**Kick-off: caged indoor inspection drone**

Our plant-inspection customers still send people on ropes into boilers, tanks and ducts, where there is no satellite signal. They need a caged four-rotor drone that finds its way by lidar and films through a stabilised camera. We will build 40 a year.

**Getting in**
- Climbs upright through a round floor manway of 510 mm clear, and flies level through a gap 300 mm high.
- Take-off mass 2.1 kg with everything aboard.

**Flying**
- Nine minutes' hover, with a tenth of the charge left.
- The pack charges on our 22.2 V chargers and stays under 160 Wh, the most an airline carries with its consent.
- Peak thrust of at least twice the weight, to recover from a bump.
- It will bump flat walls at 1 m/s. Only the cage may touch, and nothing may break.

**Seeing**
- These spaces are dry and dark: 400 lm each ahead, up and down.
- At least 90% of the horizon stays clear for the lidar.
- The camera can be changed on site with hand tools, cage left on.

**Units it must carry**
- Dome lidar, 265 g, 65 x 65 x 60 mm, four M3 holes on 36 x 48 mm.
- Computer board with blower, 185 g, 101.6 mm square, four holes on a 92 mm square.
- Three-axis gimbal camera, 127 g, base 49 x 40 mm, four M2.5 holes on 39 x 12 mm.

**Money and shop**
- Parts for €3,500 a drone, and no more than €1,500 of tooling for the whole project.
- We are a small drone workshop. We neither stock nor machine carbon-fibre plate.

## Design

## What is left of 2.1 kg

The three given units weigh 577 g. A 620 g pack and 212 g of motors and propellers bring that to 1,409 g, which leaves 691 g for frame, shell, boards, lamps, screws and wiring. I estimate about 1.0 kg for these, so I size everything for 2.41 kg:

- Weight: 2.41 x 9.81 = 23.6 N, or 5.9 N a rotor.
- Bump at 1 m/s: 0.5 x 2.41 x 1² = 1.2 J.

## How large a rotor passes the manway

I estimate 705 W for the rotors in hover with 76 mm blades, and 60 W for the rest. At a fixed weight, rotor power goes roughly as one over blade radius. The flat layouts below share a 6 mm tip gap, a 9.5 mm rim and 28 mm webs.

| Layout | At the brief's limits | Result |
|---|---|---|
| Ball-shaped cage | 300 mm high leaves 56 mm blades, even with 6 mm gaps, no rim and ribs only 4 mm deep: 1,017 W, 153 Wh in nine minutes | leaves 5% even of 160 Wh |
| Flat guard, 5 inch propellers | 904 W, 136 Wh | leaves 6% of a 144 Wh pack |
| Flat guard, 6 inch | 765 W, 115 Wh | leaves 20%; chosen |
| Flat guard, 7 inch | 517 mm across the guard's corners | doesn't pass 510 mm |

The pack is six cells of 6.5 Ah: 22.2 x 6.5 = 144 Wh. A 100 Wh pack, which flies without an airline's consent, would save about 190 g and bring the draw down to some 683 W, but it would still be empty after 100 / 683 h = 8.8 minutes.

To reach 2.1 kg, the pack must shrink to 5 Ah (111 Wh), which saves about 140 g, and the other 170 g must come out of frame and shell; the draw is then 705 x (2.1 / 2.41)^1.5 + 60 = 633 W, or 95 Wh in nine minutes. With a tenth kept back the pack gives 0.9 x 111 = 100 Wh, so little is to spare and the hover has to be timed. At 25C that pack gives 125 A, so with it the speed controller will hold each motor to 30 A, or 120 A for four. Against the 34 A worked out below, that still lifts 2.7 x (30 / 34) x (2.41 / 2.1) = 2.7 times the weight.

The smaller pack has to wait for the lighter frame: alone it leaves 2.27 kg, which takes 106 Wh in nine minutes. What still has to be worked out is which plates can be thinner and yet take a bump.

## Keeping the blades inside the guard

The motors hang under a 4 mm carrier, 8 mm above the guard, and thrust presses them against it. Motor and propeller hub take 20.5 + 7 = 27.5 mm, so the hub ends 19.5 mm below the guard's top. The blades reach about 20.5 mm. That sets the guard's depth at 21 mm.

A solid plate that deep would hold seven times the laminate of two 1.5 mm skins. A single 3 mm plate would leave the blades bare, and two skins on an 18 mm core are about 127 times as stiff in bending (2 x 1.5 x 9.75² against 3³/12). So the guard is a sandwich. The tip gap is 6 mm, and 3.9 mm where the rib feet hook the rim.

With carbon plate ruled out, the plates are phenolic laminate. Aluminium weighs about twice as much at the same thickness, keeps its bend after a bump and would screen the antennas.

## A cage that the lidar can see through

Eight upright ribs, 3 mm thick, run from a top ring to a lower ring. Bent tube would need a former and would keep every dent. Flat ribs stand edge-on to the lidar: at its height they are about 120 mm away and hide 8 x 1.4° = 11° of the horizon.

The rim stays whole; only the ribs are notched. Each rib bears on a small seat outside the rim, so a blow passes straight into the guard. Against a wall met squarely the ribs touch at 196 mm from the centre, the guard stops at about 189 mm, and the camera's farthest corner at about 192 mm. A bump test has to show that the ribs give less than the 4 mm that this leaves the camera.

On the diagonals the ribs reach only 209 mm, but the guard's own rounded corners 227 mm and the carrier's tips above them 229 mm. Ribs drawn out to 245 mm would touch first there, at 245 x cos 18° = 233 mm, but a wall would lever them sideways 33 mm beyond their seats instead of 7 mm. So the cage has a nylon buffer on each corner instead, bonded to the rim. It stands out to 240 mm, within the manway's 510 / 2 = 255 mm, and passes a blow into both skins. The four weigh 13 g, which the 1.0 kg estimated above takes in.

The closest case is a wall 17° off the nose. It lies on a rib and a buffer at 216 mm, where an upper lamp holder reaches 214 mm and the guard 212 mm. With the upper lamps 8 mm further forward, their holders would meet that wall 5 mm before the cage.

## Torque and current

Hover takes 705 / 4 = 176 W a motor. At 80% efficiency and an estimated 14,300 rpm that is 141 / 1,497 = 0.094 N m. The 2806.5 motors give 0.12 N m rated and 0.25 N m peak. Thrust follows torque, so the peak should lift about 2.7 times the weight.

At 1,300 rpm/V a motor gives 0.00735 N m per ampere, so the peak takes 34 A each and 136 A for four. The motor is rated for 38 A, each controller channel for 55 A, the battery plug for 150 A and the pack for 162 A in bursts.

The gimbal's motors are its own: 0.01 N m rated for yaw and 0.005 for roll and pitch, against an estimated 0.002 N m from the balanced head.

## A camera that slides out of the nose

If the camera hung from the shell, the shell would have to be stiff and every change would disturb it. Instead a separate bulkhead carries the gimbal on four silicone dampers. Two plugs and four screws free it, and it slides forward between the front ribs. The shell can then be a 1 mm cover.

## Light, and leads near the blades

A 1.6 W lamp board gives about 250 lm, so each direction needs two: six boards in all. They sit on the two front ribs.

Lamp leads run in gutters on the front rim, motor leads are tied along the carrier's struts, and signal leads lie in channels under two webs. On each side a splitter board on the rim's outer face takes plugs above and below the guard, so no lead passes through the rim.

## Pieces for 40 a year

A mould for the shell alone, at say €8,000, would break the tooling limit and add €200 to each drone of the first year. Nothing here needs its own tool.

| Pieces | Material | Process | What it asks |
|---|---|---|---|
| Skins, carrier, ribs, lower ring, deck, battery shield, damper plate | phenolic laminate, 1 to 4 mm | routed | flat parts, rounded inside corners |
| Guard core | foam, 18 mm | routed | 2.7 mm inside corners for a longer cutter |
| Lidar plate | aluminium 6061-T6, 3 mm | laser-cut, anodised | flat; also spreads lidar and radio heat |
| Shell, gimbal mount, top ring, tray, brackets, antenna bridge, holders, feet, toe blocks, corner buffers, channels, gutters | PA12 | sintered | 0.2 mm added to holes |
| Board liners | PET, 0.5 mm | laser-cut | flat |
| Power, lamp and web boards | FR4 | etched and soldered | sockets within reach |

Motors, propellers, speed and flight controllers, radios, Ethernet switch, pack, antennas and fasteners are bought.

## Order of work

1. Bond skins, core and sleeves on a flat table, then the corner buffers on the rim.
2. Build computer and lidar on the carrier, bolt it to the guard and hang the motors.
3. Add the deck with its electronics, the tray and the shell. Every slot for a lead is open to the shell's lower edge, so it lifts off the wired drone once the cage is off.
4. Fit brackets and propellers, then ribs and rings, lamps and leads.
5. Slide in the camera and strap on the pack.

A plain rib comes off after three screws; its bonded foot stays.

## Check against the brief

| Target | Verdict |
|---|---|
| 510 mm manway | met: 480 mm, over the corner buffers |
| 300 mm gap | met: 264 mm |
| 2.1 kg | missed: about 2.41 kg, to be weighed |
| Nine minutes, a tenth left | to be tested: 115 of 144 Wh calculated, and 95 of 111 Wh at 2.1 kg |
| 22.2 V, under 160 Wh | met: 144 Wh |
| Twice the weight in thrust | to be tested: about 2.7 calculated |
| Only the cage touches | to be tested: as drawn, ribs and corner buffers meet a flat wall first from every side, by 2 mm at the least; the ribs must give less than 4 mm |
| No damage at 1 m/s | to be tested, on the corner buffers too: I estimate that the ribs take 1.5 to 2.2 J against 1.2 J, but not yet how far they give. To stop within the camera's 4 mm takes at least 1.2 / 0.004 = 300 N on average; whether ribs and seats bear it has to be worked out before release, or the ribs must stand further out |
| 400 lm each way | to be tested in flight: 500 lm by rating; missed while the rotors stand: 500 / 3 = 167 lm |
| 90% of the horizon | met: 97% |
| Camera change, cage on | met: two plugs and four screws free the bulkhead, four more screws the camera |
| Given units | met: all three bolt to their own hole patterns |
| Cost | parts not costed: they must be priced against €3,500 before release; tooling met: no piece needs its own tool, against €1,500 |

These weak spots stay open:

- The splitter boards stand about 8 mm past both skins, where a pipe between the ribs can break them. They need a guard over their ends, which isn't in the model yet.
- The top ring hides a band high in the lidar's view. A trial flight has to show that the drone still finds its way.
- The lamps must be held to a third while the rotors stand. They need larger heat sinks, unless 400 lm is wanted only in flight, which I still have to ask.
- Any added payload shortens the flight.

The model that follows still has the larger pack and the heavier frame. Please don't release it for building until the parts add up to 2.1 kg and are priced, and the ribs' give is worked out.

design.py (build123d, millimetres) builds the pieces and their assembly, and ends with product, the parts list, where each made piece names the folder of its shop programs. Its other words: bodies: what moves as one, the first standing still; joins: how the copies of a body hold; joints: a tree, each at 0 in the pose drawn; cables: drawn only; order: each copy with the way it comes from, and how far; show: about six seconds of the product at work; yearly: how many are made in a year; spec: the ratings, loads, sizes and flows of such a product; drives: what moves each axis; tools: tool points with their payload; balances: it walks, flies, swims or balances. Part 1 of 4:

FILE: design.py
"""Caged indoor inspection drone: four rotors in a sandwich guard, a rib cage, a dome lidar and a three-axis gimbal camera.

The nose points to -y. Heights are measured from the guard's top face.
"""

import math

from build123d import *


# Fits and fasteners
M3_HOLE, M2_5_HOLE, M2_HOLE, M1_6_HOLE = 3.2, 2.7, 2.2, 1.8  # clearance holes in routed plates and boards
PRINT_PLAY = 0.2  # added to holes and slots in printed pieces
M3_INSERT, INSERT_L = 4, 4  # heat-set inserts: seat diameter, length
TAPPING_D, TAPPING_L, TAPPING_HOLE, TAPPING_PILOT, TAPPING_SEAT = 2.2, 9.5, 2.5, 1.7, 4.6
BOARD_T, THIN_BOARD_T, WASHER_T = 1.6, 1, 0.5  # a board that lies on a web or a holder is thin
CASE_THREAD = 7  # depth of the M2.5 holes in radio, rangefinder, switch and gimbal
LEAD_IN = 0.4
POST_D = 5  # the long standoffs are round
ROUTED_R = 1.5  # inside corners of routed plates

# Guard
GUARD_Z = 128  # its top face above the floor
MOTOR_AT = 96  # each rotor axis from the centre, in x and y
DUCT_R, RIM_R = 82, 91.5
BAR = 9.5  # straight rim between two openings
WEB_R = 13  # arc that ends each window at a web
WEB_REACH = math.sqrt((RIM_R + WEB_R) ** 2 - MOTOR_AT**2)  # its centre, from the line between two rotor axes
SKIN, CORE = 1.5, 18
GUARD_T = 2 * SKIN + CORE  # the blades run within this depth
CORE_RELIEF = 5.4  # the deep core's corners take a longer, thicker cutter
CORNER_BOLT_R = 88  # from the rotor axis, on the diagonal
CORNER_BOLT = MOTOR_AT + CORNER_BOLT_R * math.sqrt(0.5)
NODE = 79  # bolts where two motor arms meet over a web
RIM_BOLT, RIM_BOLT_PITCH = 183, 51
WEB_BOLT, WEB_INSERT_D = 119.5, 6
CORE_WINDOW, CORE_WINDOW_AT = (28, 20), 99  # in each web
SLEEVE_D = 4.5  # keeps a bolt from crushing the core

# Motor carrier
CARRIER_Z, CARRIER_T = 8, 4
CARRIER_TOP = CARRIER_Z + CARRIER_T
CARRIER_TIP_R = 5
CARRIER_SHOULDER = (109.5, 86.5)  # where the outer fork runs into an inner one; every strut is 3 wide
NODE_EDGE, STRUT_ROOT, STRUT_HEAD = 83.5, 75, 79  # outer edge at a node; inner edge at the cross and at the motor
CROSS_HALF = 6  # the cross under the body
OUTER_WINDOW = ((26.5, 10), (79, 3.2))  # both ends: distance from the rotor axis, radius
INNER_WINDOW = ((25, 9.7), (87, 2.4))
MOTOR_PCD, SHAFT_HOLE = 19, 10

# Cage
RIB_ANGLE, RIB_T, RIB_DEPTH, RIB_SLOT = 27, 3, 8.5, 3.2
RIB_SPINE = 211.75  # radius of the rib's middle line at the guard
RIB_HEAD, RIB_HEEL, RIB_TOE = (44.5, 129), (RIB_SPINE, -46), (110, -116.5)  # radius, height
RIB_KNEE, FRONT_KNEE = (RIB_SPINE, 44), (215, 72)
RIB_BOW, FRONT_BOW, LEG_BOW, KNEE_R, BOW_TAPER = 500, 2000, 300, 10, 2
JAW_TIP, RIB_SEAT, SEAT_HALF = 203.5, 211.6, 2  # only the rib is notched; it bears on a square seat outside the whole rim
BELLY_R, BELLY_HALF = 219, 29  # the rib is deeper behind its notch
JAW, JAW_PLAY, FORK_PLAY = 4, 0.6, 0.3  # room for the guard's two glue lines, and for the sheets' tolerance
RIB_SCREW_Z = -GUARD_T - 5.5
TOP_RING_R, TOP_RING_BORE_R, TOP_RING_Z, TOP_RING_H = 46.5, 39.5, 131, 5
RING_SCREW_R, RING_SCREW_SEAT, RING_SCREW_L, RING_LUG_H = 43, 4, 13, 5
LOW_RING_R, LOW_RING_W, LOW_RING_Z, LOW_RING_T = 103, 6.7, -119, 3
LOW_RING_SEAT, LOW_RING_PAD_R = 105, 4.6
FOOT_SCREW, FOOT_W, FOOT_SEAT = 7.2, 8.4, 4.5  # the screw's distance from its rib; width; head below the ring
FOOT_H = GUARD_Z + LOW_RING_Z
TOE_BLOCK_L, TOE_BLOCK_H, TOE_SCREW_H = 14.5, 12, 8.5  # on the lower ring, from the rib's middle
TOE_SCREW = (LOW_RING_R, LOW_RING_Z + LOW_RING_T + TOE_SCREW_H)
NUT_FLATS, NUT_T = 5.5, 2.4  # M3
SADDLE_WALL, SADDLE_FLOOR, SADDLE_LUG, SADDLE_ARC = 2, 3, 3, (-33, -22.5)
BUFFER_R, BUFFER_W, BUFFER_FACE = 104.2, 16, 9  # on each corner of the rim: reach from the rotor axis, width, height of the outer face

# Rotors: 2806.5 outrunner, 6 x 4 inch three-blade propeller
BELL_D, MOTOR_H, MOTOR_BASE_D, MOTOR_BASE_T = 34, 20.5, 29, 4.5
STATOR_D, STACK, MOTOR_TUBE_D, MOTOR_SHAFT_D = 28, 6.5, 11, 4
PROP_SHAFT_D, PROP_STUD, PROP_HUB_D, PROP_HUB_T = 5, 14, 13, 7
MOTOR_BEARING = (4, 9, 4)  # 684: bore, outside, width
MOTOR_BEARING_Z = (2.5, 13)
BLADE = [(4, 7, 25, 3), (13, 12.5, 26, 2.2), (26, 16.5, 29, 1.7), (42, 16.5, 21, 1.4), (57, 13.5, 16, 1.1), (69, 9, 13, 0.9), (76, 3.5, 12, 0.6)]  # radius, chord, pitch angle, thickness
ROTORS = [(1, -1, 85), (1, 1, 67), (-1, 1, 17), (-1, -1, 95)]  # corner, first blade's angle; the first and third turn anticlockwise

# Body
WALL = 1  # the shell is a cover, and carries only itself
BODY_TIP, BODY_TIP_HALF, EAVE_Z, ROOF_Z, ROOF_HALF = 75.3, 10.5, 60, 84, 37
LIDAR_OPENING = 71
NOSE_ROOT, NOSE_END, NOSE_Z, NOSE_BEVEL = (36, -50), (25.5, -82), 77, 3
HOOD_ROOT, HOOD_END, HOOD_Z = (35.5, 43), (12, 74), 68
RIDGE_R, RIDGE_ROOT_Z = 11, 76
BULKHEAD_Y, BULKHEAD_T = -73.5, 2  # carries the gimbal
MOUNT_HALF, MOUNT_TOP, MOUNT_DEPTH, MOUNT_FLANGE = 23.8, 73, 8, 1.5  # it passes the nose's opening
MOUNT_SCREW, MOUNT_BOSS = (22, -73.5), 8
SHELL_SCREW, SHELL_PAD_D = (26.5, -71.5, 49), 9  # sunk in each cheek of the nose
LEDGE, LEDGE_Z = (-45, -8, 1.8), 50  # on the rear left wall: from and to along the board's edge, width
EAR_R, EAR_T, EAR_POST = 4.5, 3, 12  # each ear lies on a post, which is the nut of that node's bolt
EAR_Z = CARRIER_TOP + EAR_POST
HORN, PLUG_SLOT = 2.5, 14  # the hood's cheeks run on past its end, which is slotted for the lidar's plug
VENT_W, VENT_PITCH, VENT_COUNT = 2.6, 6, 6
EXHAUST_PITCH, EXHAUST_COUNT, DUCT_WALL = 4, 9, 1.2
SMA_HOLE, SMA_D, SMA_PITCH, SMA_WALL, SMA_NUT_T = 6.4, 6.35, 0.706, 2.5, 1.6  # 1/4-36 SMA bulkhead

# Computer and lidar (Livox Mid-360: 65 x 65 x 60, four M3 x 5 deep on 48 x 36, M12 plug)
COMPUTER, COMPUTER_PITCH, COMPUTER_SPACER = 101.6, 92, 10  # 4 x 4 inch board, turned 45 degrees
COMPUTER_Z = CARRIER_TOP + COMPUTER_SPACER
COMPUTER_BOLT = COMPUTER_PITCH * math.sqrt(0.5)
COOLER_PITCH, COOLER_D, COOLER_H, OUTLET = 48, 58, 18, (-9, 29)  # the outlet along the board's edge
LAN_AT = (5, 8)  # Ethernet socket: along the board's edge, above its underside
PORT_WINDOW, PORT_H, LATCH_ROOM = (-6, 33), 14.5, (22, 24)  # along the board's edge; above its underside; for a finger at the latch
HEADERS, HEADER_H = [(37, -2, 7.4), (-38, -3, 9), (44.5, -25, 9)], 4.3  # under the board: 12 V, USB and second Ethernet; place and width
LIDAR_POST, LIDAR_PLATE_T, LIDAR_PLATE, LIDAR_PLATE_BORE, PLATE_ARM = 25, 3, 80, 48, 10
LIDAR_PLATE_Z = COMPUTER_Z + BOARD_T + LIDAR_POST
LIDAR_Z = LIDAR_PLATE_Z + LIDAR_PLATE_T
LIDAR, LIDAR_H, DOME_R, DOME_H, DOME_CAP_D = 65, 39.5, 22, 20.5, 12
LIDAR_HOLES, LIDAR_THREAD, LIDAR_PLUG_Z = (36, 48), 5, 14.3
M12_L, BOOT_D, BOOT_L, BOOT_BEND = 46, 7, 19, (-20, -18)  # the plug, and the heat-shrink boot on its lead
FIN_PITCH, FIN_GAP, FIN_ROOTS = 7, 3.6, (27.5, 26.5, 24.5, 19.5, 14.5)
RADIO, RADIO_X, RADIO_HOLES = (26, 32, 11), -48.5, [(8, 0), (-8, 0)]  # on the lidar's plate, with thermal paste

# Lower deck, stack and battery
DECK_BOLT, DECK_POST, DECK_T = 40, 50, 2
DECK_Z = CARRIER_Z - DECK_POST - DECK_T
DECK_HALF, DECK_TAIL, DECK_NOSE = (28, 46), (13, 96), (22.5, -71)
STACK_PITCH, LOW_SPACER, HIGH_SPACER = 30.5, 5, 10
GROMMET_D, GROMMET_WAIST, GROMMET_SLEEVE = 6.5, 5, (4, 5)  # sleeve: outside, length
GROMMET_LIP, GROMMET_SQUEEZE = (GROMMET_SLEEVE[1] - BOARD_T) / 2, 0.25  # each lip as fitted, and what it has more when free
POWER_BOARD, POWER_ROWS = 64, (26.5, 1.5, -23.3)  # one converter in each row
POWER_INLET, POWER_BRANCHES, POWER_OUTLET_X = (-27.5, -12), (-28.2, 14), 27.3  # sockets
POWER_Z = DECK_Z + DECK_T + LOW_SPACER
ESC_Z = POWER_Z + BOARD_T + HIGH_SPACER
PILOT_Z = ESC_Z + BOARD_T + LOW_SPACER + GROMMET_LIP
ESC_SIZE, PILOT_SIZE = (44, 46), 38
BATTERY, BATTERY_Y, BATTERY_PLAY, SHIELD_T = (50, 110, 56), 15, 5, 1
TRAY_FLOOR, TRAY_LIP, TRAY_WALL, TRAY_SEAT, TRAY_FRAME = 3.5, 8, 1.5, 1.5, 3
PAD, PAD_T = (40, 12), 1.5
BATTERY_TOP = DECK_Z - TRAY_FLOOR - PAD_T
STRAP_Y, STRAP_W, STRAP_T = 27.5, 16, 1.2
SOCKET_Y, SOCKET_BODY, SOCKET_PITCH, POLE_PITCH = -60, (26.5, 13), 38, 12  # AS150U on its panel mount
SOCKET_DEPTH, PLUG_L = 10, 16
FUSE, FUSE_AT = (9, 15, 11), (-18, -44.5)
RECEIVER, RECEIVER_Y = (14, 22, 3.5), 62
RANGER, RANGER_Y, RANGER_HOLES = (22, 18, 9), 86, [(8, 0), (-8, 0)]

# Boards on the webs, pod and antennas
WEB_BOARD_ROOT, NODE_SLOT = 72, 6.4
LINER_END, LINER_HALF, LINER_T = 124, 12.5, 0.5
WEB_BOARD_TOP = LINER_T + THIN_BOARD_T
CHANNEL_X, CHANNEL_HALF, CHANNEL_H, CHANNEL_WALL, CHANNEL_RIB = (86, 127), 11.5, 5.6, 1.2, 7
SAFETY_END, SAFETY_HALF = 153, 19
BUTTON, BUTTON_AT, BUZZER_AT, SAFETY_PLUG_AT = 10, 109, 129.5, 94.5
DIMMER_END, DIMMER_HALF, DIMMER_PLUG_AT = 135, 13, 98
TAIL_AT, TAIL_H, TAIL_T, TAIL_PADS = 128.5, 12, 1, 10
POD, POD_X, POD_TOP, POD_SCREW_Y, POD_SCREW_Z = (18, 52, 28), 164.5, -GUARD_T - 6, 22.5, -GUARD_T - 21
BRACKET_HALF, BRACKET_T, BRACKET_BOSS_H = 32.5, 3, 8
ROD_AT = (35, 171.5, -GUARD_T - 20)  # inner face of the bracket's ear
ROD_D, ROD_L, ROD_KNUCKLE, ROD_SEAM = 7.8, 85, 18.5, 20
ROD_STOP_R, ROD_STOP_Z, ROD_STOP_T = 6.5, 4.7, 2.5  # over each knuckle: a rod rises 8 degrees at most, and stays under the blades
ROD_POSES = [(-61, 40), (215, 20)]  # right and left: heading, dip
BLADE_AT, BLADE_HEADING = (22.5, 64.3, 45), 52  # outer face of the bridge's pad
BRIDGE_PAD, BRIDGE_T, BRIDGE_Y, JACK_FLATS, JACK_POCKET = 12, 3, 66.3, 8, 1.6
BLADE_D, BLADE_L, BLADE_KNUCKLE = 13, 106, 25.5
BLADE_POSES = (-3, 191.5)  # right and left heading
TIE_ROOM, TIE_AT = (7.5, 8.3), (62, 57, 38, 20, 23)  # strut and lead side by side
CROSS_TIE_ROOM, CROSS_TIE_Y, CROSS_BRAID_X = (13.4, 7.8), 53, -5.2  # the left lamp braid lies on the carrier's cross

# Lamps
LAMP, LAMP_HOLES, LAMP_TRAY_T, NUT_POCKET = (22, 18), (17, 12.5), 3, 1.6
LAMP_VOLTS = 10.4  # three LEDs in a row, and little left over for their resistor
LAMP_SINK, SINK_FIN, LAMP_SOCKET = (9, 14, 10), 0.9, 7.6  # on the board's back; the socket's distance from its middle
UP_SOCKET, DOWN_SOCKET, AHEAD_SOCKET = -1, -1, 1  # 1 where it lies outboard
UP_LAMP_AT, UP_LAMP_TILT = (116.5, -175, 52), 30
DOWN_LAMP_AT, AHEAD_LAMP_AT = (111, -167, -61), (112, -181, -43)
UP_LAMP_SCREWS, LOW_LAMP_SCREWS = (46, 56), (12, 21)  # heights on the spine; distances down the leg
HOLDER_GRIP, LAMP_TAB = 8, (8, 3)  # the tab stands at the front edge of each upper lamp
LEAD_CLIP_AT, LEAD_CLIP_TURN, LEAD_CLIP = (97.7, -162, -48.3), 25, (6, 2.8, 2)  # on each lower holder; outside, bore, mouth
GUTTER_R, GUTTER_ARC, GUTTER = 87.3, (188, 243), (5.8, 4.4)  # on the front arc, from the rotor axis; width, height
GUTTER_BORE, GUTTER_MOUTH, GUTTER_Z = 3.8, 2.8, 2.7  # the 3.6 braid is squeezed in past the lips
SPLITTER_R, SPLITTER_ANGLE = 91.1, -104  # a flat on the rim's outer face, from the rotor axis
SPLITTER_W, SPLITTER_Z = 16, (-28.5, 8)  # the board reaches past both skins, so no lead has to pass the rim
SPLITTER_UPPER, SPLITTER_LOWER = (4, 4.2), (3.7, -25)  # a pair of sockets over the rim, and a pair under it

# Gimbal camera, bought whole
# z is along the yaw axis from the base's front face, and the arm reaches to -y
GIMBAL_AT = (0, -108, 49)
YAW, ROLL, PITCH = 37, -8.5, -43
YAW_RANGE, ROLL_RANGE, PITCH_RANGE = (-135, 135), (-30, 30), (-135, 25)
OVERRUN = 2  # from the end of each range to its lug
BASE, BASE_R, BASE_SEAM, BASE_DEPTH, CASE_WALL = (49, 40), 3, 9, 17.5, 1.6
BASE_SCREWS, BASE_BOSS, CONTROLLER_Z, CONTROLLER_T = (39, 12), 4, -6, 1.2  # four M2.5 holes in the lid
GIMBAL_PLUGS = [(-3.5, 15), (10, 9)]  # middle, width; JST GH
DAMPERS, DAMPER_L, DAMPER_NECK, DAMPER_D, DAMPER_PLATE_T = (34, 32), 9, 6, 10, 2
DAMPER_LIP, DROP_PIN_D, DROP_HEAD, DROP_PLAY = 3.8, 2.2, (8.5, 1), 1  # a pin through each damper, with ends wider than its holes
DROP_BARB, DROP_SLIT = (3, 1.4, 1.5), (1.2, 6)  # across, over its flats, length; width, depth behind the barb
DAMPER_PLATE_Z = -BASE_DEPTH - BASE_BOSS - DAMPER_PLATE_T
COLLAR_D, COLLAR_L, CAP_D, CAP_END = 28, 6, 29.5, 15.2
YAW_MOTOR, SMALL_MOTOR = (22, 11), (18, 9)  # diameter, length
MOTOR_LEAD_AT, MOTOR_LEAD_HOLE = 7, 2.6  # where a motor's own lead passes its seat
GIMBAL_PCD, GIMBAL_FLANGE, GIMBAL_BORE, GIMBAL_BEARING = 11, 2.6, 3, (4, 7, 2)
SEAT_T, MOTOR_GAP, RUN_GAP = 1.8, 0.5, 0.5  # wall that a motor is screwed to; room round it; between two housings
PILOT_L, PILOT_PLAY = 1.5, 0.04  # seats that centre each motor
ARM_W, ARM_T, ARM_LEAN = 15.5, 5.5, 22  # the roll axis leans from the square to the yaw axis
HEAD_AHEAD, HEAD_OFFSET = 51.5, 9  # the head's centre along the yaw axis, and beside it for balance
HUB_D, HUB_BACK, SKIRT_D, SKIRT_L, LUG_ARC, LUG_L = 22, 4, 21, 3, 16, 1.5
HUB_CAP_D, HUB_CAP_T, HUB_CAP_Z = 17, 1, -3.2
TUNNEL_W, TUNNEL_H, TUNNEL_Z = 3.4, 2.4, 12.6  # cable way inside arm and yoke
YOKE_W, YOKE_IN, YOKE_OUT, YOKE_SPLIT = 14, 28.5, 34, -15
PEG_D, PEG_AT = 2.4, 4.3  # locate the idle arm on the yoke
CAMERA, CAMERA_R, CAMERA_BACK, CAMERA_SEAM, CAMERA_FRONT, BEZEL_L = 38, 9, -19.5, -12.5, 22.5, 5
YOKE_HALF = CAMERA / 2 + SMALL_MOTOR[1] + HUB_BACK
IDLE_BEARING, PIVOT_PIN = (3, 7, 3), (3, 10)  # 683 bearing on a dowel pin
IDLE_SEAT_D = 7.02  # reamed; the bearing is bonded in
SENSOR_Z, SENSOR_SCREW, SENSOR_SEAT, LENS_D, WINDOW_D = -11, 12, -12.7, 16, 20

# Places
AIR = Pos(0, 0, GUARD_Z)
FLIP = Rot(180, 0, 0)
SIDES = (0, 90, 180, 270)
CORNERS = [(x, y) for x, y, _ in ROTORS]
RIB_WAYS = [side + hand * RIB_ANGLE for side in (0, 90, 180, 270) for hand in (1, -1)]  # the last two are the front ribs
RIB_HANDS = (1, -1) * 4  # 1 where the guard's corner lies anticlockwise of the rib
RIGHT_FRONT = 270 + RIB_ANGLE


def polar(radius, angle):
    return radius * math.cos(math.radians(angle)), radius * math.sin(math.radians(angle))


def cross(radius):
    return [(radius, 0), (0, radius), (-radius, 0), (0, -radius)]


def grid(width, height):
    return [(x * width / 2, y * height / 2) for x, y in CORNERS]


def on_rib(way):
    """x outward along the rib at that angle, y up, z square to it."""
    return Rot(0, 0, way) * Rot(90, 0, 0)


def facing(origin, direction):
    return Plane(origin, z_dir=direction).location


CORNER_BOLTS = grid(2 * CORNER_BOLT, 2 * CORNER_BOLT)
RIM_BOLTS = [(RIM_BOLT, s * RIM_BOLT_PITCH / 2) for s in (1, -1)] + [(s * RIM_BOLT_PITCH / 2, RIM_BOLT) for s in (1, -1)]
SPARE_BOLTS = [(-x, y) for x, y in RIM_BOLTS[:2]]
GUARD_BOLTS = CORNER_BOLTS + cross(NODE) + RIM_BOLTS + SPARE_BOLTS
FRAME_BOLTS, EAR_BOLTS = CORNER_BOLTS + cross(NODE)[1::2], cross(NODE)[::2]
WEB_BOLTS = cross(WEB_BOLT)[:3]
MOTOR_BOLTS = cross(MOTOR_PCD / 2)
STACK_BOLTS = grid(STACK_PITCH, STACK_PITCH)
MOUNT_SCREWS = [(s * MOUNT_SCREW[0], MOUNT_SCREW[1]) for s in (1, -1)]
SHELL_SEATS = [facing((s * MOUNT_HALF, *SHELL_SCREW[1:]), (s, 0, 0)) for s in (1, -1)]
RADIO_BOLTS = [(RADIO_X + x, y) for x, y in RADIO_HOLES]
SOCKET_BOLTS = [(s * SOCKET_PITCH / 2, SOCKET_Y) for s in (1, -1)]
RANGER_BOLTS = [(x, RANGER_Y + y) for x, y in RANGER_HOLES]
LAMP_SCREWS = [(s * LAMP_HOLES[0] / 2, s * LAMP_HOLES[1] / 2) for s in (1, -1)]
GIMBAL_BOLTS = [polar(GIMBAL_PCD / 2, angle) for angle in (60, 180, 300)]  # the cable leaves along +x
SENSOR_SCREWS = [(s * SENSOR_SCREW, -s * SENSOR_SCREW) for s in (1, -1)]
LEG = RadiusArc(RIB_HEEL, RIB_TOE, LEG_BOW)
UP_LAMP_HOLES = [(RIB_SPINE + (FRONT_KNEE[0] - RIB_SPINE) * (z - 2 * JAW) / (FRONT_KNEE[1] - 2 * JAW), z) for z in UP_LAMP_SCREWS]
LOW_LAMP_HOLES = [tuple(LEG @ (along / LEG.length))[:2] for along in LOW_LAMP_SCREWS]
SPLITTER_SPOTS = [Pos(s * MOTOR_AT, -MOTOR_AT) * Rot(0, 0, s * (SPLITTER_ANGLE + 90)) * Pos(0, -SPLITTER_R) for s in (1, -1)]  # y points to the rotor
UP_LAMP = Pos(UP_LAMP_AT) * Rot(UP_LAMP_TILT, 0, 0)
DOWN_LAMP = Pos(DOWN_LAMP_AT) * FLIP
AHEAD_LAMP = Pos(AHEAD_LAMP_AT) * Rot(90, 0, 0)
CLIP_SEAT = Pos(LEAD_CLIP_AT) * Rot(0, 0, LEAD_CLIP_TURN) * Plane.YZ.location
BLADE_SEATS = [Plane((s * BLADE_AT[0], *BLADE_AT[1:]), x_dir=(0, 0, 1), z_dir=(s * polar(1, BLADE_HEADING)[0], polar(1, BLADE_HEADING)[1], 0)).location for s in (1, -1)]
ROD_SEATS = [Plane((s * (ROD_AT[0] + SMA_WALL), *ROD_AT[1:]), x_dir=(0, 0, 1), z_dir=(s, 0, 0)).location for s in (1, -1)]
COMPUTER_AT = Pos(0, 0, COMPUTER_Z) * Rot(0, 0, 45)
LIDAR_PLUG_AT = Pos(0, LIDAR / 2 + 1, LIDAR_Z + LIDAR_PLUG_Z) * Rot(-90, 0, 0)
BOOT_IN_PLUG = Pos(0, 0, M12_L - 1) * Rot(*BOOT_BEND, 0)
BASE_AT = Pos(GIMBAL_AT) * Rot(90, 0, 0)
ARM_AT = BASE_AT * Rot(0, 0, YAW)
HEAD_IN_ARM = Pos(0, HEAD_OFFSET, HEAD_AHEAD) * Rot(ARM_LEAN, 0, 0)
YOKE_AT = ARM_AT * HEAD_IN_ARM * Rot(0, ROLL, 0)
CAMERA_AT = YOKE_AT * Rot(PITCH, 0, 0)
# Each gimbal motor in the piece that holds its base, and in the piece that its rotor turns: z from base to rotor, x the way its cable goes
YAW_IN_BASE = Rot(0, 0, 90)
YAW_IN_ARM = Rot(0, 0, -90)
ROLL_IN_ARM = HEAD_IN_ARM * Plane((0, -YOKE_OUT - SMALL_MOTOR[1], 0), x_dir=(0, 0, -1), z_dir=(0, 1, 0)).location
ROLL_IN_YOKE = Plane((0, -YOKE_OUT - SMALL_MOTOR[1], 0), x_dir=(1, 0, 0), z_dir=(0, 1, 0)).location
PITCH_IN_YOKE = Plane((CAMERA / 2 + SMALL_MOTOR[1], 0, 0), x_dir=(0, -1, 0), z_dir=(-1, 0, 0)).location
PITCH_IN_CAMERA = Plane((CAMERA / 2 + SMALL_MOTOR[1], 0, 0), x_dir=(0, 0, -1), z_dir=(-1, 0, 0)).location
IDLE_HUB = Plane((-CAMERA / 2 - SMALL_MOTOR[1], 0, 0), x_dir=(0, -1, 0), z_dir=(1, 0, 0)).location
CUT = Mode.SUBTRACT


# Features that many pieces share
def rod(diameter, z0, z1, mode=Mode.ADD):
    with Locations((0, 0, (z0 + z1) / 2)):
        Cylinder(diameter / 2, abs(z1 - z0), mode=mode)


def block(x0, x1, y0, y1, z0, z1, mode=Mode.ADD):
    with Locations(((x0 + x1) / 2, (y0 + y1) / 2, (z0 + z1) / 2)):
        Box(abs(x1 - x0), abs(y1 - y0), abs(z1 - z0), mode=mode)


def lead_in(diameter, z, toward):
    """Chamfers the mouth, at z, of a bore that opens toward +z (1) or -z (-1)."""
    with Locations(Pos(0, 0, z - toward * LEAD_IN / 2) * Rot(90 - 90 * toward, 0, 0)):
        Cone(diameter / 2, diameter / 2 + LEAD_IN, LEAD_IN, mode=CUT)


def insert_seat(diameter, z, toward):
    rod(diameter, z, z - toward * (INSERT_L + 2), CUT)
    lead_in(diameter, z, toward)


def bow(inner_d, outer_d, z0, z1, middle, arc):
    """A part of a ring about z."""
    with BuildPart() as part:
        with BuildSketch(Plane.XZ.rotated((0, 0, middle - arc / 2))):
            with Locations(((inner_d + outer_d) / 4, (z0 + z1) / 2)):
                Rectangle((outer_d - inner_d) / 2, abs(z1 - z0))
        revolve(axis=Axis.Z, revolution_arc=arc)
    return part.part


def inside_corners(sketch):
    """The corners of a plate that a round cutter can't leave sharp."""
    face, found = sketch.faces()[0], []
    ends = [(edge @ end, (edge % end) * (1 - 2 * end)) for edge in face.edges() for end in (0, 1)]
    for corner in face.vertices():
        between = sum((way for at, way in ends if (at - Vector(corner)).length < 1e-4), Vector())
        if between.length > 0.05 and not face.is_inside(Vector(corner) + between.normalized() * 0.1):
            found.append(corner)
    return found


def tapered_slot(wide, narrow):
    """A window along x between two round ends, each given as (x, radius)."""
    (x0, r0), (x1, r1) = wide, narrow
    lean = math.degrees(math.acos((r0 - r1) / (x1 - x0)))
    with BuildSketch() as slot:
        with BuildLine():
            root = CenterArc((x0, 0), r0, lean, 360 - 2 * lean)
            tip = CenterArc((x1, 0), r1, -lean, 2 * lean)
            Line(root @ 1, tip @ 0)
            Line(tip @ 1, root @ 0)
        make_face()
    return slot.sketch


def guard_plan(bolt_hole):
    root = math.degrees(math.acos(MOTOR_AT / (RIM_R + WEB_R)))
    tip = math.degrees(math.acos((RIM_R - BAR) / RIM_R))
    with BuildSketch() as side_window:
        with BuildLine():
            upper = CenterArc((MOTOR_AT, MOTOR_AT), RIM_R, root - 90, 90 - root - tip)
            lower = CenterArc((MOTOR_AT, -MOTOR_AT), RIM_R, tip, 90 - root - tip)
            CenterArc((MOTOR_AT + WEB_REACH, 0), WEB_R, 90 + root, 180 - 2 * root)
            Line(upper @ 1, lower @ 0)
        make_face()
        fillet(side_window.vertices().group_by(Axis.X)[-1], ROUTED_R)
    with BuildSketch() as middle_window:
        with BuildLine():
            for side in SIDES:
                CenterArc(polar(MOTOR_AT - WEB_REACH, side), WEB_R, side - 90 + root, 180 - 2 * root)
                CenterArc(polar(MOTOR_AT * math.sqrt(2), side + 45), RIM_R, side + 180 + root, 90 - 2 * root)
        make_face()
    with BuildSketch() as plan:
        with BuildLine():
            front_right = CenterArc((MOTOR_AT, -MOTOR_AT), RIM_R, 180 + root, 180 - root)
            rear_right = CenterArc((MOTOR_AT, MOTOR_AT), RIM_R, 0, 90)
            rear_left = CenterArc((-MOTOR_AT, MOTOR_AT), RIM_R, 90, 90)
            front_left = CenterArc((-MOTOR_AT, -MOTOR_AT), RIM_R, 180, 180 - root)
            CenterArc((0, -MOTOR_AT - WEB_REACH), WEB_R, root, 180 - 2 * root)  # recess for the gimbal
            for a, b in ((front_right, rear_right), (rear_right, rear_left), (rear_left, front_left)):
                Line(a @ 1, b @ 0)
        make_face()
        for way, hand in zip(RIB_WAYS, RIB_HANDS):  # each seat runs out into the rim's arc
            with Locations(Rot(0, 0, way) * Pos(RIB_SEAT, hand * SEAT_HALF)):
                Rectangle(JAW, 4 * SEAT_HALF, align=(Align.MAX, Align.CENTER))
        fillet(inside_corners(plan), CORE_RELIEF / 2)
        with Locations(SPLITTER_SPOTS):
            Rectangle(2 * SPLITTER_W, 1, align=(Align.CENTER, Align.MAX), mode=CUT)
        with GridLocations(2 * MOTOR_AT, 2 * MOTOR_AT, 2, 2):
            Circle(DUCT_R, mode=CUT)
        for side in SIDES[:3]:
            add(side_window.sketch, rotation=side, mode=CUT)
        add(middle_window.sketch, mode=CUT)
        with Locations(GUARD_BOLTS):
            Circle(bolt_hole / 2, mode=CUT)
        with Locations(WEB_BOLTS):
            Circle(WEB_INSERT_D / 2 + 0.05, mode=CUT)
    return plan.sketch


def make_guard_skin():
    with BuildPart() as skin:
        extrude(guard_plan(M3_HOLE), SKIN, dir=(0, 0, 1))
    return skin.part


def window_corner(radius, hand):
    """The middle of a circle that lies in a corner of the right side window."""
    x = RIM_R - BAR - radius
    return Vector(MOTOR_AT + x, hand * (MOTOR_AT - math.sqrt((RIM_R + radius) ** 2 - x**2)))


def make_guard_core():
    with BuildPart() as core:
        with BuildSketch():
            add(guard_plan(SLEEVE_D + 0.1))
            with PolarLocations(CORE_WINDOW_AT, 4):
                RectangleRounded(*CORE_WINDOW, 5, mode=CUT)
            with PolarLocations(0, 3, angular_range=270):
                for hand in (1, -1):
                    SlotCenterPoint(window_corner(CORE_RELIEF / 2, hand), window_corner(ROUTED_R, hand), CORE_RELIEF, mode=CUT)
        extrude(amount=CORE)
    return core.part


def make_motor_carrier():
    flank = Vector(CARRIER_SHOULDER) - Vector(CORNER_BOLT, CORNER_BOLT)
    touch = math.degrees(math.atan2(flank.Y, flank.X) + math.acos(CARRIER_TIP_R / flank.length))
    inward = math.degrees(math.atan2(MOTOR_AT, MOTOR_AT - NODE))
    with BuildPart() as carrier:
        with BuildSketch() as plan:
            with BuildLine():
                for side in SIDES:
                    turn = Rot(0, 0, side)
                    tip = CenterArc(polar(CORNER_BOLT * math.sqrt(2), side + 45), CARRIER_TIP_R, side + touch, 2 * (45 - touch))
                    Polyline(polar(NODE_EDGE, side), (turn * Pos(CARRIER_SHOULDER)).position, tip @ 0)
                    Polyline(tip @ 1, (turn * Pos(CARRIER_SHOULDER[::-1])).position, polar(NODE_EDGE, side + 90))
            make_face()
            fillet([v for v in inside_corners(plan) if Vector(v).length > MOTOR_AT], 30)
            fillet(inside_corners(plan), 6)
            with PolarLocations(0, 4):
                Polygon((CROSS_HALF, CROSS_HALF), (STRUT_ROOT, CROSS_HALF), (STRUT_HEAD, STRUT_HEAD), (CROSS_HALF, STRUT_ROOT), align=None, mode=CUT)
            with Locations(MOUNT_SCREWS):
                Circle(EAR_R)
            fillet(inside_corners(plan), 2.5)
            for side in SIDES:
                with Locations(polar(MOTOR_AT * math.sqrt(2), side + 45)):
                    add(tapered_slot(*OUTER_WINDOW), rotation=side + 45, mode=CUT)
                    add(tapered_slot(*INNER_WINDOW), rotation=side + 180 + inward, mode=CUT)
                    add(tapered_slot(*INNER_WINDOW), rotation=side + 270 - inward, mode=CUT)
                    Circle(SHAFT_HOLE / 2, mode=CUT)
                    with Locations(MOTOR_BOLTS):
                        Circle(M3_HOLE / 2, mode=CUT)
            with Locations(CORNER_BOLTS + cross(NODE) + cross(COMPUTER_BOLT) + cross(DECK_BOLT) + MOUNT_SCREWS):
                Circle(M3_HOLE / 2, mode=CUT)
        extrude(amount=CARRIER_T)
    return carrier.part


def rib_plate(knee, bow_r, lamp_holes):
    """x is the radius and y the height."""
    jaw_h, jaw_z = GUARD_T + JAW_PLAY, (JAW_PLAY - GUARD_T) / 2
    fork_h, fork_z = LOW_RING_T + FORK_PLAY, LOW_RING_Z + (LOW_RING_T - FORK_PLAY) / 2
    with BuildPart() as rib:
        with BuildSketch() as plan:
            with BuildLine() as middle:
                upper = RadiusArc(RIB_HEAD, knee, bow_r)
                Polyline(knee, *[(RIB_SPINE, 2 * JAW)] * (knee[0] != RIB_SPINE), RIB_HEEL)
                RadiusArc(RIB_HEEL, RIB_TOE, LEG_BOW)
                fillet([v for v in middle.vertices() if v.X > RIB_SPINE - 0.01], KNEE_R)
                offset(amount=RIB_DEPTH / 2)
            make_face()
            under = lambda along, depth: upper @ along + (upper % along).rotate(Axis.Z, -90) * (RIB_DEPTH / 2 + depth)
            with BuildLine():  # the bow is shallower toward its head, where it bends least
                taper = RadiusArc(under(0.08, -BOW_TAPER), under(0.9, 0.1), bow_r)
                Polyline(taper @ 1, under(0.5, RIB_DEPTH), under(0.03, 1), taper @ 0)
            make_face(mode=CUT)
            with Locations((JAW_TIP, jaw_z)):  # jaws above and below the guard
                RectangleRounded(2 * JAW, jaw_h + 2 * JAW, 1, align=(Align.MIN, Align.CENTER))
            with BuildLine():
                belly = ThreePointArc((RIB_SPINE + 3, jaw_z + BELLY_HALF), (BELLY_R, jaw_z), (RIB_SPINE + 3, jaw_z - BELLY_HALF))
                Line(belly @ 1, belly @ 0)
            make_face()
            with Locations((LOW_RING_SEAT + 1, fork_z)):  # fork for the lower ring, and an eye over it
                RectangleRounded(14, LOW_RING_T + 2 * JAW, 1.5)
            with Locations(TOE_SCREW):
                Circle(JAW)
                Rectangle(2 * JAW, TOE_SCREW_H, align=(Align.CENTER, Align.MAX))
            fillet(inside_corners(plan), ROUTED_R)
            with Locations((RIB_SEAT, jaw_z)):
                Rectangle(4 * JAW, jaw_h, align=(Align.MAX, Align.CENTER), mode=CUT)
            chamfer(plan.vertices().filter_by(lambda v: abs(v.X - JAW_TIP) < 0.01 and abs(v.Y - jaw_z) < jaw_h / 2 + 0.1), 0.8)
            with Locations((RIB_SEAT - ROUTED_R, jaw_z)):
                with GridLocations(0, jaw_h, 1, 2):  # reliefs for the cutter
                    Circle(ROUTED_R, mode=CUT)
            with Locations((LOW_RING_SEAT - 5, fork_z)):
                SlotCenterToCenter(10, fork_h, mode=CUT)
            with Locations((RIB_SPINE, RIB_SCREW_Z), TOE_SCREW):
                Circle(M3_HOLE / 2, mode=CUT)
            with Locations((RING_SCREW_R, RIB_HEAD[1]), *lamp_holes):
                Circle(TAPPING_HOLE / 2, mode=CUT)
        extrude(amount=RIB_T, dir=(0, 0, 1))
    return rib.part


def make_rib():
    return rib_plate(RIB_KNEE, RIB_BOW, [])


def make_front_rib():
    return rib_plate(FRONT_KNEE, FRONT_BOW, UP_LAMP_HOLES + LOW_LAMP_HOLES)


def make_right_rib_foot():
    """A saddle that hooks the rim from below, is bonded there and keeps the rib on its seat. x runs out along the rib from its screw, z = 0 is the guard's underside."""
    motor_x, motor_y = polar(MOTOR_AT * math.sqrt(2), 45 - RIB_ANGLE)
    inner, outer, screw_z = DUCT_R - 0.1, RIM_R + 0.1, RIB_SCREW_Z + GUARD_T
    with BuildPart() as saddle:
        with BuildSketch(Plane.XZ.rotated((0, 0, SADDLE_ARC[0]))) as section:
            lip = [(inner, 0), (inner, GUARD_T - 1), (inner - SADDLE_WALL, GUARD_T - 1), (inner - SADDLE_WALL, -SADDLE_FLOOR)]
            lug = [(RIM_R + SADDLE_LUG, -SADDLE_FLOOR), (RIM_R + SADDLE_LUG, GUARD_T - 1), (outer, GUARD_T - 1), (outer, 0)]
            Polygon(*lip, *lug, align=None)
            chamfer([section.vertices().sort_by_distance(corner)[0] for corner in (lip[1], lug[2])], 2 * LEAD_IN)
        revolve(axis=Axis.Z, revolution_arc=SADDLE_ARC[1] - SADDLE_ARC[0])
    with BuildPart() as foot:
        with Locations((motor_x - RIB_SPINE, motor_y)):
            add(saddle.part)
        block(JAW_TIP - RIB_SPINE - 0.5, 10, -15, RIB_T / 2, -GUARD_T, GUARD_T, CUT)
        block(-JAW, RIB_SEAT + PRINT_PLAY - RIB_SPINE, 0, 2 * SEAT_HALF, 0, GUARD_T, CUT)
        block(-4, 4, RIB_T / 2, RIB_T / 2 + 7.5, screw_z - 4, 0)
        with Locations(facing((0, RIB_T / 2, screw_z), (0, 1, 0))):
            insert_seat(M3_INSERT, 0, -1)
    return foot.part


def make_left_rib_foot():
    with BuildPart() as foot:
        add(mirror(make_right_rib_foot(), Plane.XZ, mode=Mode.PRIVATE))
    return foot.part


def make_corner_buffer():
    """Bonded on the rim, it meets a wall before the guard's corner does. x runs out from the rotor axis, z = 0 is the guard's underside."""
    low, high = (GUARD_T - BUFFER_FACE) / 2, (GUARD_T + BUFFER_FACE) / 2
    with BuildPart() as buffer:
        with BuildSketch(Plane.XZ):
            Polygon((RIM_R - 3, 0), (RIM_R + 2, 0), (BUFFER_R, low), (BUFFER_R, high), (RIM_R + 2, GUARD_T), (RIM_R - 3, GUARD_T), align=None)
        extrude(amount=BUFFER_W / 2, both=True)
        chamfer(buffer.faces().sort_by(Axis.X)[-1].edges(), 1)
        rod(2 * RIM_R + 0.1, 0, GUARD_T, CUT)
    return buffer.part


def make_top_ring():
    """A flat band, which hides little from the lidar, with a lug under it for each rib."""
    screw_z, tip = RIB_HEAD[1] - TOP_RING_Z, RING_SCREW_L - RING_SCREW_SEAT + 1
    places = [(Rot(0, 0, way) * Pos(RING_SCREW_R, 0, screw_z), hand) for way, hand in zip(RIB_WAYS, RIB_HANDS)]
    with BuildPart() as ring:
        rod(2 * TOP_RING_R, 0, TOP_RING_H)
        for place, hand in places:  # a lug, a slot and a cross screw for each rib
            with Locations(place):
                block(-5, 5, -hand * RING_SCREW_SEAT, hand * tip, -RING_LUG_H - screw_z, -screw_z)
        rod(2 * TOP_RING_R, -RING_LUG_H, TOP_RING_H, Mode.INTERSECT)
        rod(2 * TOP_RING_BORE_R, -RING_LUG_H, TOP_RING_H, CUT)
        fillet(ring.edges().group_by(Axis.Z)[-1], 0.8)
        for place, hand in places:
            with Locations(place):
                block(-5, 5, -RIB_SLOT / 2, RIB_SLOT / 2, -RING_LUG_H, RIB_DEPTH / 2, CUT)
                with Locations(Pos(0, 0, -RING_LUG_H - screw_z - 1) * Rot(45, 0, 0)):  # lead-in
                    Box(10, 4.4, 4.4, mode=CUT)
                with Locations(Rot(-90 * hand, 0, 0)):
                    rod(TAPPING_PILOT, 0, tip, CUT)
                    rod(TAPPING_HOLE, -RING_SCREW_SEAT, 0, CUT)
                    rod(TAPPING_SEAT, -30, -RING_SCREW_SEAT, CUT)
    return ring.part


def make_lower_ring():
    screws = [Rot(0, 0, way) * Pos(LOW_RING_R, -hand * FOOT_SCREW) for way, hand in zip(RIB_WAYS, RIB_HANDS)]
    with BuildPart() as ring:
        with BuildSketch() as plan:
            Circle(LOW_RING_R + LOW_RING_W / 2)
            Circle(LOW_RING_R - LOW_RING_W / 2, mode=CUT)
            with Locations(screws):
                Circle(LOW_RING_PAD_R)
            fillet(inside_corners(plan), 3)
            with Locations(screws):
                Circle(M3_HOLE / 2, mode=CUT)
            for way in RIB_WAYS:
                with Locations(polar(LOW_RING_SEAT + 3, way)):
                    SlotCenterToCenter(6, RIB_SLOT, rotation=way, mode=CUT)
        extrude(amount=LOW_RING_T)
    return ring.part


def make_landing_foot():
    """Straddles the rib's fork under the lower ring; z = 0 is the ring's underside"""
    with BuildPart() as foot:
        with BuildSketch():
            with Locations((FOOT_SCREW / 2 - 0.5, 0)):
                SlotOverall(FOOT_SCREW + FOOT_W + 1, FOOT_W)
        extrude(amount=-FOOT_H)
        fillet(foot.edges().group_by(Axis.Z)[0], 1)
        block(-RIB_SLOT / 2 - 0.1, RIB_SLOT / 2 + 0.1, -FOOT_W, FOOT_W, -JAW - 0.5, 0, CUT)
        with Locations((FOOT_SCREW, 0)):
            rod(M3_HOLE + PRINT_PLAY, -FOOT_H, 0, CUT)
            rod(6.2, -FOOT_H, -FOOT_SEAT, CUT)
    return foot.part


def make_toe_block():
    """Ties a rib to the lower ring: the foot's screw holds it down, and the nut of the rib's cross screw lies in its slot. z = 0 is the ring's top."""
    pocket, tip_r = NUT_FLATS + PRINT_PLAY, 2.2
    with BuildPart() as toe:
        with BuildSketch():
            add(tapered_slot((FOOT_SCREW, LOW_RING_PAD_R), (TOE_BLOCK_L - tip_r, tip_r)))
            with Locations((RIB_T / 2, 0)):
                Rectangle(FOOT_SCREW - RIB_T / 2, LOW_RING_W, align=(Align.MIN, Align.CENTER))
        extrude(amount=TOE_BLOCK_H)
        with BuildSketch(Plane.XZ):
            Polygon((TOE_BLOCK_L, 2), (TOE_BLOCK_L, TOE_BLOCK_H), (FOOT_SCREW + 3.5, TOE_BLOCK_H), align=None)
        extrude(amount=LOW_RING_PAD_R, both=True, mode=CUT)
        with Locations((FOOT_SCREW, 0)):
            insert_seat(M3_INSERT, 0, -1)
        with BuildSketch(Plane.YZ.offset(FOOT_SCREW - NUT_T / 2)):
            with Locations((0, TOE_SCREW_H)):
                RegularPolygon(pocket / 2, 6, major_radius=False, rotation=90)
                Rectangle(pocket, TOE_BLOCK_H, align=(Align.CENTER, Align.MIN))
        extrude(amount=NUT_T + PRINT_PLAY, mode=CUT)
        with Locations(facing((0, 0, TOE_SCREW_H), (1, 0, 0))):
            rod(M3_HOLE + PRINT_PLAY, 0, TOE_BLOCK_L, CUT)
    return toe.part


# Body
def faceted(faces, inset):
    """The solid behind flat faces, each given by three corners, less inset all round."""
    with BuildPart() as solid:
        block(-200, 200, -200, 200, CARRIER_TOP - inset, ROOF_Z - inset)
        for a, b, c in faces:
            normal = (Vector(b) - Vector(a)).cross(Vector(c) - Vector(a))
            outward = normal if normal.dot(Vector(a) - Vector(0, 0, EAVE_Z / 2)) > 0 else -normal
            split(bisect_by=Plane(a, z_dir=outward).offset(-inset), keep=Keep.BOTTOM)
    return solid.part


def upright(a, b):
    return (*a, 0), (*b, 0), (*b, 1)


def body_form(inset):
    """A square on its corner with a faceted roof, the nose in front and the ridged hood behind."""
    eave, next_eave, roof = (BODY_TIP, BODY_TIP_HALF, EAVE_Z), (BODY_TIP_HALF, BODY_TIP, EAVE_Z), (ROOF_HALF, ROOF_HALF, ROOF_Z)
    quarter = [upright(eave[:2], (BODY_TIP, 0)), upright(eave[:2], next_eave[:2]), (eave, roof, (BODY_TIP, 0, EAVE_Z)), (eave, next_eave, roof)]
    main = [[tuple((Rot(0, 0, side) * Pos(corner)).position) for corner in face] for side in SIDES for face in quarter]
    nose = [upright((0, 10), (1, 10)), upright((0, NOSE_END[1]), NOSE_END), ((0, -ROOF_HALF, ROOF_Z), (1, -ROOF_HALF, ROOF_Z), (0, NOSE_END[1], NOSE_Z))]
    hood = [upright((0, -10), (1, -10)), upright((0, HOOD_END[1]), HOOD_END), ((0, ROOF_HALF, ROOF_Z), (1, ROOF_HALF, ROOF_Z), (0, HOOD_END[1], HOOD_Z))]
    for s in (1, -1):
        root, end = (s * NOSE_ROOT[0], NOSE_ROOT[1]), (s * NOSE_END[0], NOSE_END[1])
        nose += [upright(root, end), upright(root, (root[0], 0)), ((*end, NOSE_Z - NOSE_BEVEL), (end[0] - s * NOSE_BEVEL, end[1], NOSE_Z), (*root, ROOF_Z - 2 - NOSE_BEVEL))]
        root, end = (s * HOOD_ROOT[0], HOOD_ROOT[1]), (s * HOOD_END[0], HOOD_END[1])
        hood += [upright(root, end), upright(root, (root[0], 0))]
    with BuildPart() as ridge:
        for y, z in ((LIDAR_OPENING / 2 - inset, RIDGE_ROOT_Z), (HOOD_END[1] + inset, HOOD_Z)):
            with BuildSketch(Plane.XZ.offset(-y)):
                with Locations((0, z)):
                    Circle(RIDGE_R - inset)
        loft()
    with BuildPart() as form:
        for faces in (main, nose, hood):
            add(faceted(faces, inset))
        add(ridge.part)
    return form.part

def make_body_shell():
    side_wall, jack_slot = (BODY_TIP + BODY_TIP_HALF) * math.sqrt(0.5), BRIDGE_PAD / 2 + 2 * PRINT_PLAY
    with BuildPart() as pads:
        with Locations(SHELL_SEATS):
            rod(SHELL_PAD_D, 0, 10)
        add(body_form(WALL / 2), mode=Mode.INTERSECT)
    with BuildPart() as shell:
        add(body_form(0))
        add(body_form(WALL), mode=CUT)
        block(-LIDAR_OPENING / 2, LIDAR_OPENING / 2, -LIDAR_OPENING / 2, LIDAR_OPENING / 2, EAVE_Z, ROOF_Z + 10, CUT)
        # the nose is open in front of the gimbal's mount, under an overhanging roof
        block(-NOSE_ROOT[0], NOSE_ROOT[0], NOSE_END[1] - 1, BULKHEAD_Y - BULKHEAD_T, CARRIER_TOP, GIMBAL_AT[2] - BASE[1] / 2 - 4, CUT)
        block(WALL - NOSE_END[0], NOSE_END[0] - WALL, NOSE_END[1] - 1, NOSE_END[1] + WALL + 0.5, CARRIER_TOP, NOSE_Z - NOSE_BEVEL - 0.5, CUT)
        add(pads.part)
        with Locations(SHELL_SEATS):
            rod(M3_HOLE + PRINT_PLAY, 0, 10, CUT)
            rod(6.2, SHELL_SCREW[0] - MOUNT_HALF, 10, CUT)
        for side in (0, 180):
            with Locations(Rot(0, 0, side)):
                block(BODY_TIP - WALL, NODE, -EAR_R, EAR_R, EAR_Z, EAR_Z + EAR_T)
                with Locations((NODE, 0)):
                    rod(2 * EAR_R, EAR_Z, EAR_Z + EAR_T)
                    rod(M3_HOLE + PRINT_PLAY, EAR_Z, EAR_Z + EAR_T, CUT)
        with BuildSketch(Plane.XY.offset(EAVE_Z)):  # horns
            for s in (1, -1):
                root = (s * HOOD_END[0], HOOD_END[1])
                Polygon(*[(root[0] + s * x, root[1] + y) for x, y in ((-WALL, -1), (0.7, -1), (-0.2, HORN), (-WALL, HORN))[::s]], align=None)
        extrude(amount=HOOD_Z - EAVE_Z)
        # every way for a lead, plug or jack is open to the rim, so that the shell lifts off the wired drone once the cage is off
        with Locations(BLADE_SEATS):
            block(CARRIER_TOP - BLADE_AT[2], jack_slot, -jack_slot, jack_slot, -5, 2, CUT)
        block(BODY_TIP - 3, BODY_TIP + 1, -9, 9, CARRIER_TOP, EAR_Z - 2, CUT)  # safety board
        block(-9.5, 9.5, BODY_TIP - 4, BODY_TIP + 1, CARRIER_TOP, EAR_Z, CUT)  # dimmer
        block(-PLUG_SLOT / 2, PLUG_SLOT / 2, HOOD_END[1] - 2 * WALL, BODY_TIP + 1, CARRIER_TOP, LIDAR_Z + LIDAR_PLUG_Z, CUT)  # lidar
        with Locations(facing((0, HOOD_END[1], LIDAR_Z + LIDAR_PLUG_Z), (0, 1, 0))):
            rod(16.5, -2 * WALL, WALL, CUT)
        with Locations(COMPUTER_AT):
            block(*PORT_WINDOW, COMPUTER / 2, side_wall + 1, -COMPUTER_SPACER, PORT_H, CUT)  # Ethernet and USB sockets
            block(LAN_AT[0] - LATCH_ROOM[0] / 2, LAN_AT[0] + LATCH_ROOM[0] / 2, COMPUTER / 2, side_wall + 1, 0, LATCH_ROOM[1], CUT)
            block(*LEDGE[:2], side_wall - WALL / 2, side_wall + LEDGE[2], LEDGE_Z - COMPUTER_Z - 1.5, LEDGE_Z - COMPUTER_Z)
            # a duct takes the blower's air from the board's edge to its vent
            block(WALL / 2 - side_wall, -COMPUTER / 2 - 1, *OUTLET, BOARD_T, COOLER_H)
            block(WALL - side_wall, -COMPUTER / 2 - 1, OUTLET[0] + DUCT_WALL, OUTLET[1] - DUCT_WALL, BOARD_T + DUCT_WALL, COOLER_H - DUCT_WALL, CUT)
        for heading, lean in ((225, 20), (315, -20)):  # vents over the front eaves; below them the exhaust on the left and an intake on the right
            wall = Plane((*polar(side_wall, heading), EAVE_Z), x_dir=(*polar(1, heading + 90), 0), z_dir=(*polar(1, heading), 0))
            low = COMPUTER_Z + (BOARD_T + COOLER_H) / 2 - EAVE_Z
            with BuildSketch(wall):
                with Locations((0, 4.5)):
                    with GridLocations(VENT_PITCH, 0, VENT_COUNT, 1):
                        SlotOverall(13, VENT_W, rotation=90 + lean)
                with Locations((-math.copysign(sum(OUTLET) / 2, lean), low)):
                    with GridLocations(EXHAUST_PITCH, 0, EXHAUST_COUNT, 1):
                        SlotOverall(13, VENT_W, rotation=90)
            extrude(amount=-7, mode=CUT)
    return shell.part


def make_gimbal_mount():
    """The nose's bulkhead, drawn about the drone's centre. With four outer screws out, it slides forward with gimbal and dampers on it"""
    front = BULKHEAD_Y - BULKHEAD_T
    with BuildPart() as mount:
        block(-MOUNT_HALF, MOUNT_HALF, front, front + MOUNT_DEPTH, CARRIER_TOP, MOUNT_TOP)
        block(MOUNT_FLANGE - MOUNT_HALF, MOUNT_HALF - MOUNT_FLANGE, BULKHEAD_Y, 0, CARRIER_TOP, MOUNT_TOP, CUT)
        for s in (1, -1):
            block(s * (MOUNT_HALF - INSERT_L - 3), s * MOUNT_HALF, front, front + MOUNT_DEPTH, SHELL_SCREW[2] - 3.5, SHELL_SCREW[2] + 3.5)
        chamfer(mount.edges().filter_by(Axis.Z).group_by(Axis.Y)[-1].filter_by(lambda edge: abs(edge.center().X) > MOUNT_HALF - 0.1), LEAD_IN)
        with Locations(SHELL_SEATS):
            insert_seat(M3_INSERT, 0, 1)
        with Locations(MOUNT_SCREWS):
            rod(MOUNT_BOSS, CARRIER_TOP, CARRIER_TOP + MOUNT_BOSS)
            insert_seat(M3_INSERT, CARRIER_TOP, -1)
        with BuildSketch(Plane.XZ.offset(-front)):
            with Locations((0, GIMBAL_AT[2])):
                with GridLocations(*DAMPERS, 2, 2):
                    Circle(DAMPER_NECK / 2)
                with GridLocations(*BASE_SCREWS, 2, 2):  # a key reaches the gimbal's screws
                    Circle(2)
                with Locations((0, -5)):
                    RectangleRounded(20, 32, 4)
            with Locations((0, MOUNT_TOP)):  # the ways for the gimbal's and the lamps' leads are open to the edge
                RectangleRounded(20, 12, 2)
            with Locations((0, CARRIER_TOP)):
                RectangleRounded(30, 18, 2)
        extrude(amount=-BULKHEAD_T, mode=CUT)
    return mount.part


def make_antenna_bridge():
    """Straddles the rear arm of the lidar's plate and holds the blades' jacks, so that no lead ends on the shell. Drawn about the drone's centre"""
    half, cheek, low, top = BRIDGE_PAD / 2, PLATE_ARM / 2 + PRINT_PLAY, BLADE_AT[2] - BRIDGE_PAD / 2, LIDAR_Z + BRIDGE_T
    with BuildPart() as bridge:
        block(-cheek - 2, cheek + 2, COMPUTER_BOLT - 6, COMPUTER_BOLT + 4, LIDAR_PLATE_Z, top)
        with BuildSketch(Plane.XZ.offset(-BRIDGE_Y)):
            reach, eave = BLADE_AT[0] - half + 1, low + BRIDGE_PAD
            Polygon((-reach, low), (reach, low), (reach, eave), (cheek + 2, top), (-cheek - 2, top), (-reach, eave), align=None)
        extrude(amount=BRIDGE_T)
        block(-cheek, cheek, 0, BODY_TIP, low, LIDAR_Z, CUT)
        with Locations((0, COMPUTER_BOLT)):
            rod(M3_HOLE + PRINT_PLAY, LIDAR_Z, top, CUT)
        for seat in BLADE_SEATS:
            with Locations(seat):
                block(-half, half, -half, half, -SMA_WALL - JACK_POCKET, 0)
                rod(SMA_HOLE + PRINT_PLAY, -SMA_WALL, 0, CUT)
            with BuildSketch(Plane(seat).offset(-SMA_WALL)):  # keeps the jack from turning
                RegularPolygon((JACK_FLATS + PRINT_PLAY) / 2, 6, major_radius=False)
            extrude(amount=-BRIDGE_PAD, mode=CUT)
    return bridge.part


def make_lidar_plate():
    """Carries the lidar and the data radio, and gives their heat 100 cm2 of bare metal in the blower's intake air"""
    with BuildPart() as plate:
        with BuildSketch() as plan:
            Rectangle(LIDAR_PLATE, LIDAR_PLATE, rotation=45)
            for side in (0, 90):
                SlotCenterToCenter(2 * COMPUTER_BOLT, PLATE_ARM, rotation=side)
            fillet(inside_corners(plan), 8)
            Circle(LIDAR_PLATE_BORE / 2, mode=CUT)  # bares the lidar's own base to that air
            with Locations(cross(COMPUTER_BOLT) + grid(*LIDAR_HOLES)):
                Circle(M3_HOLE / 2 + 0.1, mode=CUT)
            with Locations(RADIO_BOLTS):
                Circle(LIDAR_PLATE_T / 2, mode=CUT)  # as small as the laser cuts in this plate
        extrude(amount=LIDAR_PLATE_T)
    return plate.part


def make_centre_deck():
    """Carries the stack, the receiver and the battery's straps"""
    with BuildPart() as deck:
        with BuildSketch() as plan:
            RectangleRounded(2 * DECK_HALF[0], 2 * DECK_HALF[1], 9)
            SlotCenterToCenter(2 * DECK_BOLT, 11)
            for half, end in (DECK_TAIL, DECK_NOSE):
                with Locations((0, end / 2)):
                    RectangleRounded(2 * half, abs(end), 3)
            fillet(inside_corners(plan), 2)
            RectangleRounded(20, 58, 4, mode=CUT)
            with Locations((0, SOCKET_Y)):
                RectangleRounded(SOCKET_BODY[0] + 1.5, SOCKET_BODY[1] + 1.5, ROUTED_R, mode=CUT)
            with Locations(cross(DECK_BOLT) + STACK_BOLTS):
                Circle(M3_HOLE / 2, mode=CUT)
            with Locations(RANGER_BOLTS + SOCKET_BOLTS):
                Circle(M2_5_HOLE / 2, mode=CUT)
        extrude(amount=DECK_T)
    return deck.part


def make_battery_tray():
    """Locates the pack under the deck; z = 0 is the deck's underside"""
    width, length = 2 * DECK_HALF[0], BATTERY[1] + BATTERY_PLAY + 2 * TRAY_WALL
    with BuildPart() as tray:
        with BuildSketch(Plane.XY.offset(-TRAY_FLOOR)):
            with Locations((0, BATTERY_Y)):
                RectangleRounded(width, length, 3)
                RectangleRounded(width - 2 * TRAY_WALL, length - 2 * TRAY_WALL, 3 - TRAY_WALL, mode=CUT)
        extrude(amount=-TRAY_LIP)
        chamfer(tray.faces().sort_by(Axis.Z)[0].inner_wires()[0].edges(), 0.6)
        block(-8, 8, -DECK_BOLT - 5, -DECK_BOLT + 5, -TRAY_FLOOR - TRAY_LIP, -TRAY_FLOOR, CUT)  # way for the front screw
        block(-width, width, STRAP_W / 2 + 3 - STRAP_Y, STRAP_Y - STRAP_W / 2 - 3, -TRAY_FLOOR - TRAY_LIP, -TRAY_FLOOR, CUT)  # for finger and thumb
        with BuildSketch():  # a frame, a bar for each pad and a lug for each screw
            with Locations((0, BATTERY_Y)):
                RectangleRounded(width, length, 3)
                RectangleRounded(width - 2 * TRAY_FRAME, length - 2 * TRAY_FRAME, 3, mode=CUT)
            with GridLocations(0, 2 * STRAP_Y, 1, 2):
                Rectangle(width, PAD[1])
            for side in (0, 90):
                SlotCenterToCenter(2 * DECK_BOLT, 10, rotation=side)
            Rectangle(width - 2 * TRAY_FRAME, 2 * STRAP_Y - PAD[1], mode=CUT)
        extrude(amount=-TRAY_FLOOR)
        with Locations(cross(DECK_BOLT)):
            rod(M3_HOLE + PRINT_PLAY, -TRAY_FLOOR, 0, CUT)
            rod(6.5, -TRAY_FLOOR, -TRAY_SEAT, CUT)
    return tray.part


def make_battery_shield():
    """Taped under each pack, inside the straps: takes a stud or stone in place of the cells"""
    with BuildPart() as shield:
        with BuildSketch():
            RectangleRounded(*BATTERY[:2], 3)
        extrude(amount=SHIELD_T)
    return shield.part


def rim_flange():
    """The bar of a bracket under the rim: x along the rim, y outward from its two screws, z = 0 the guard's underside."""
    with BuildPart() as flange:
        block(-BRACKET_HALF, BRACKET_HALF, -4.5, 4, -BRACKET_T, 0)
        with GridLocations(RIM_BOLT_PITCH, 0, 2, 1):
            block(-7, 7, -4.5, 4, -BRACKET_BOSS_H, 0)
            insert_seat(M3_INSERT, 0, 1)
    return flange.part
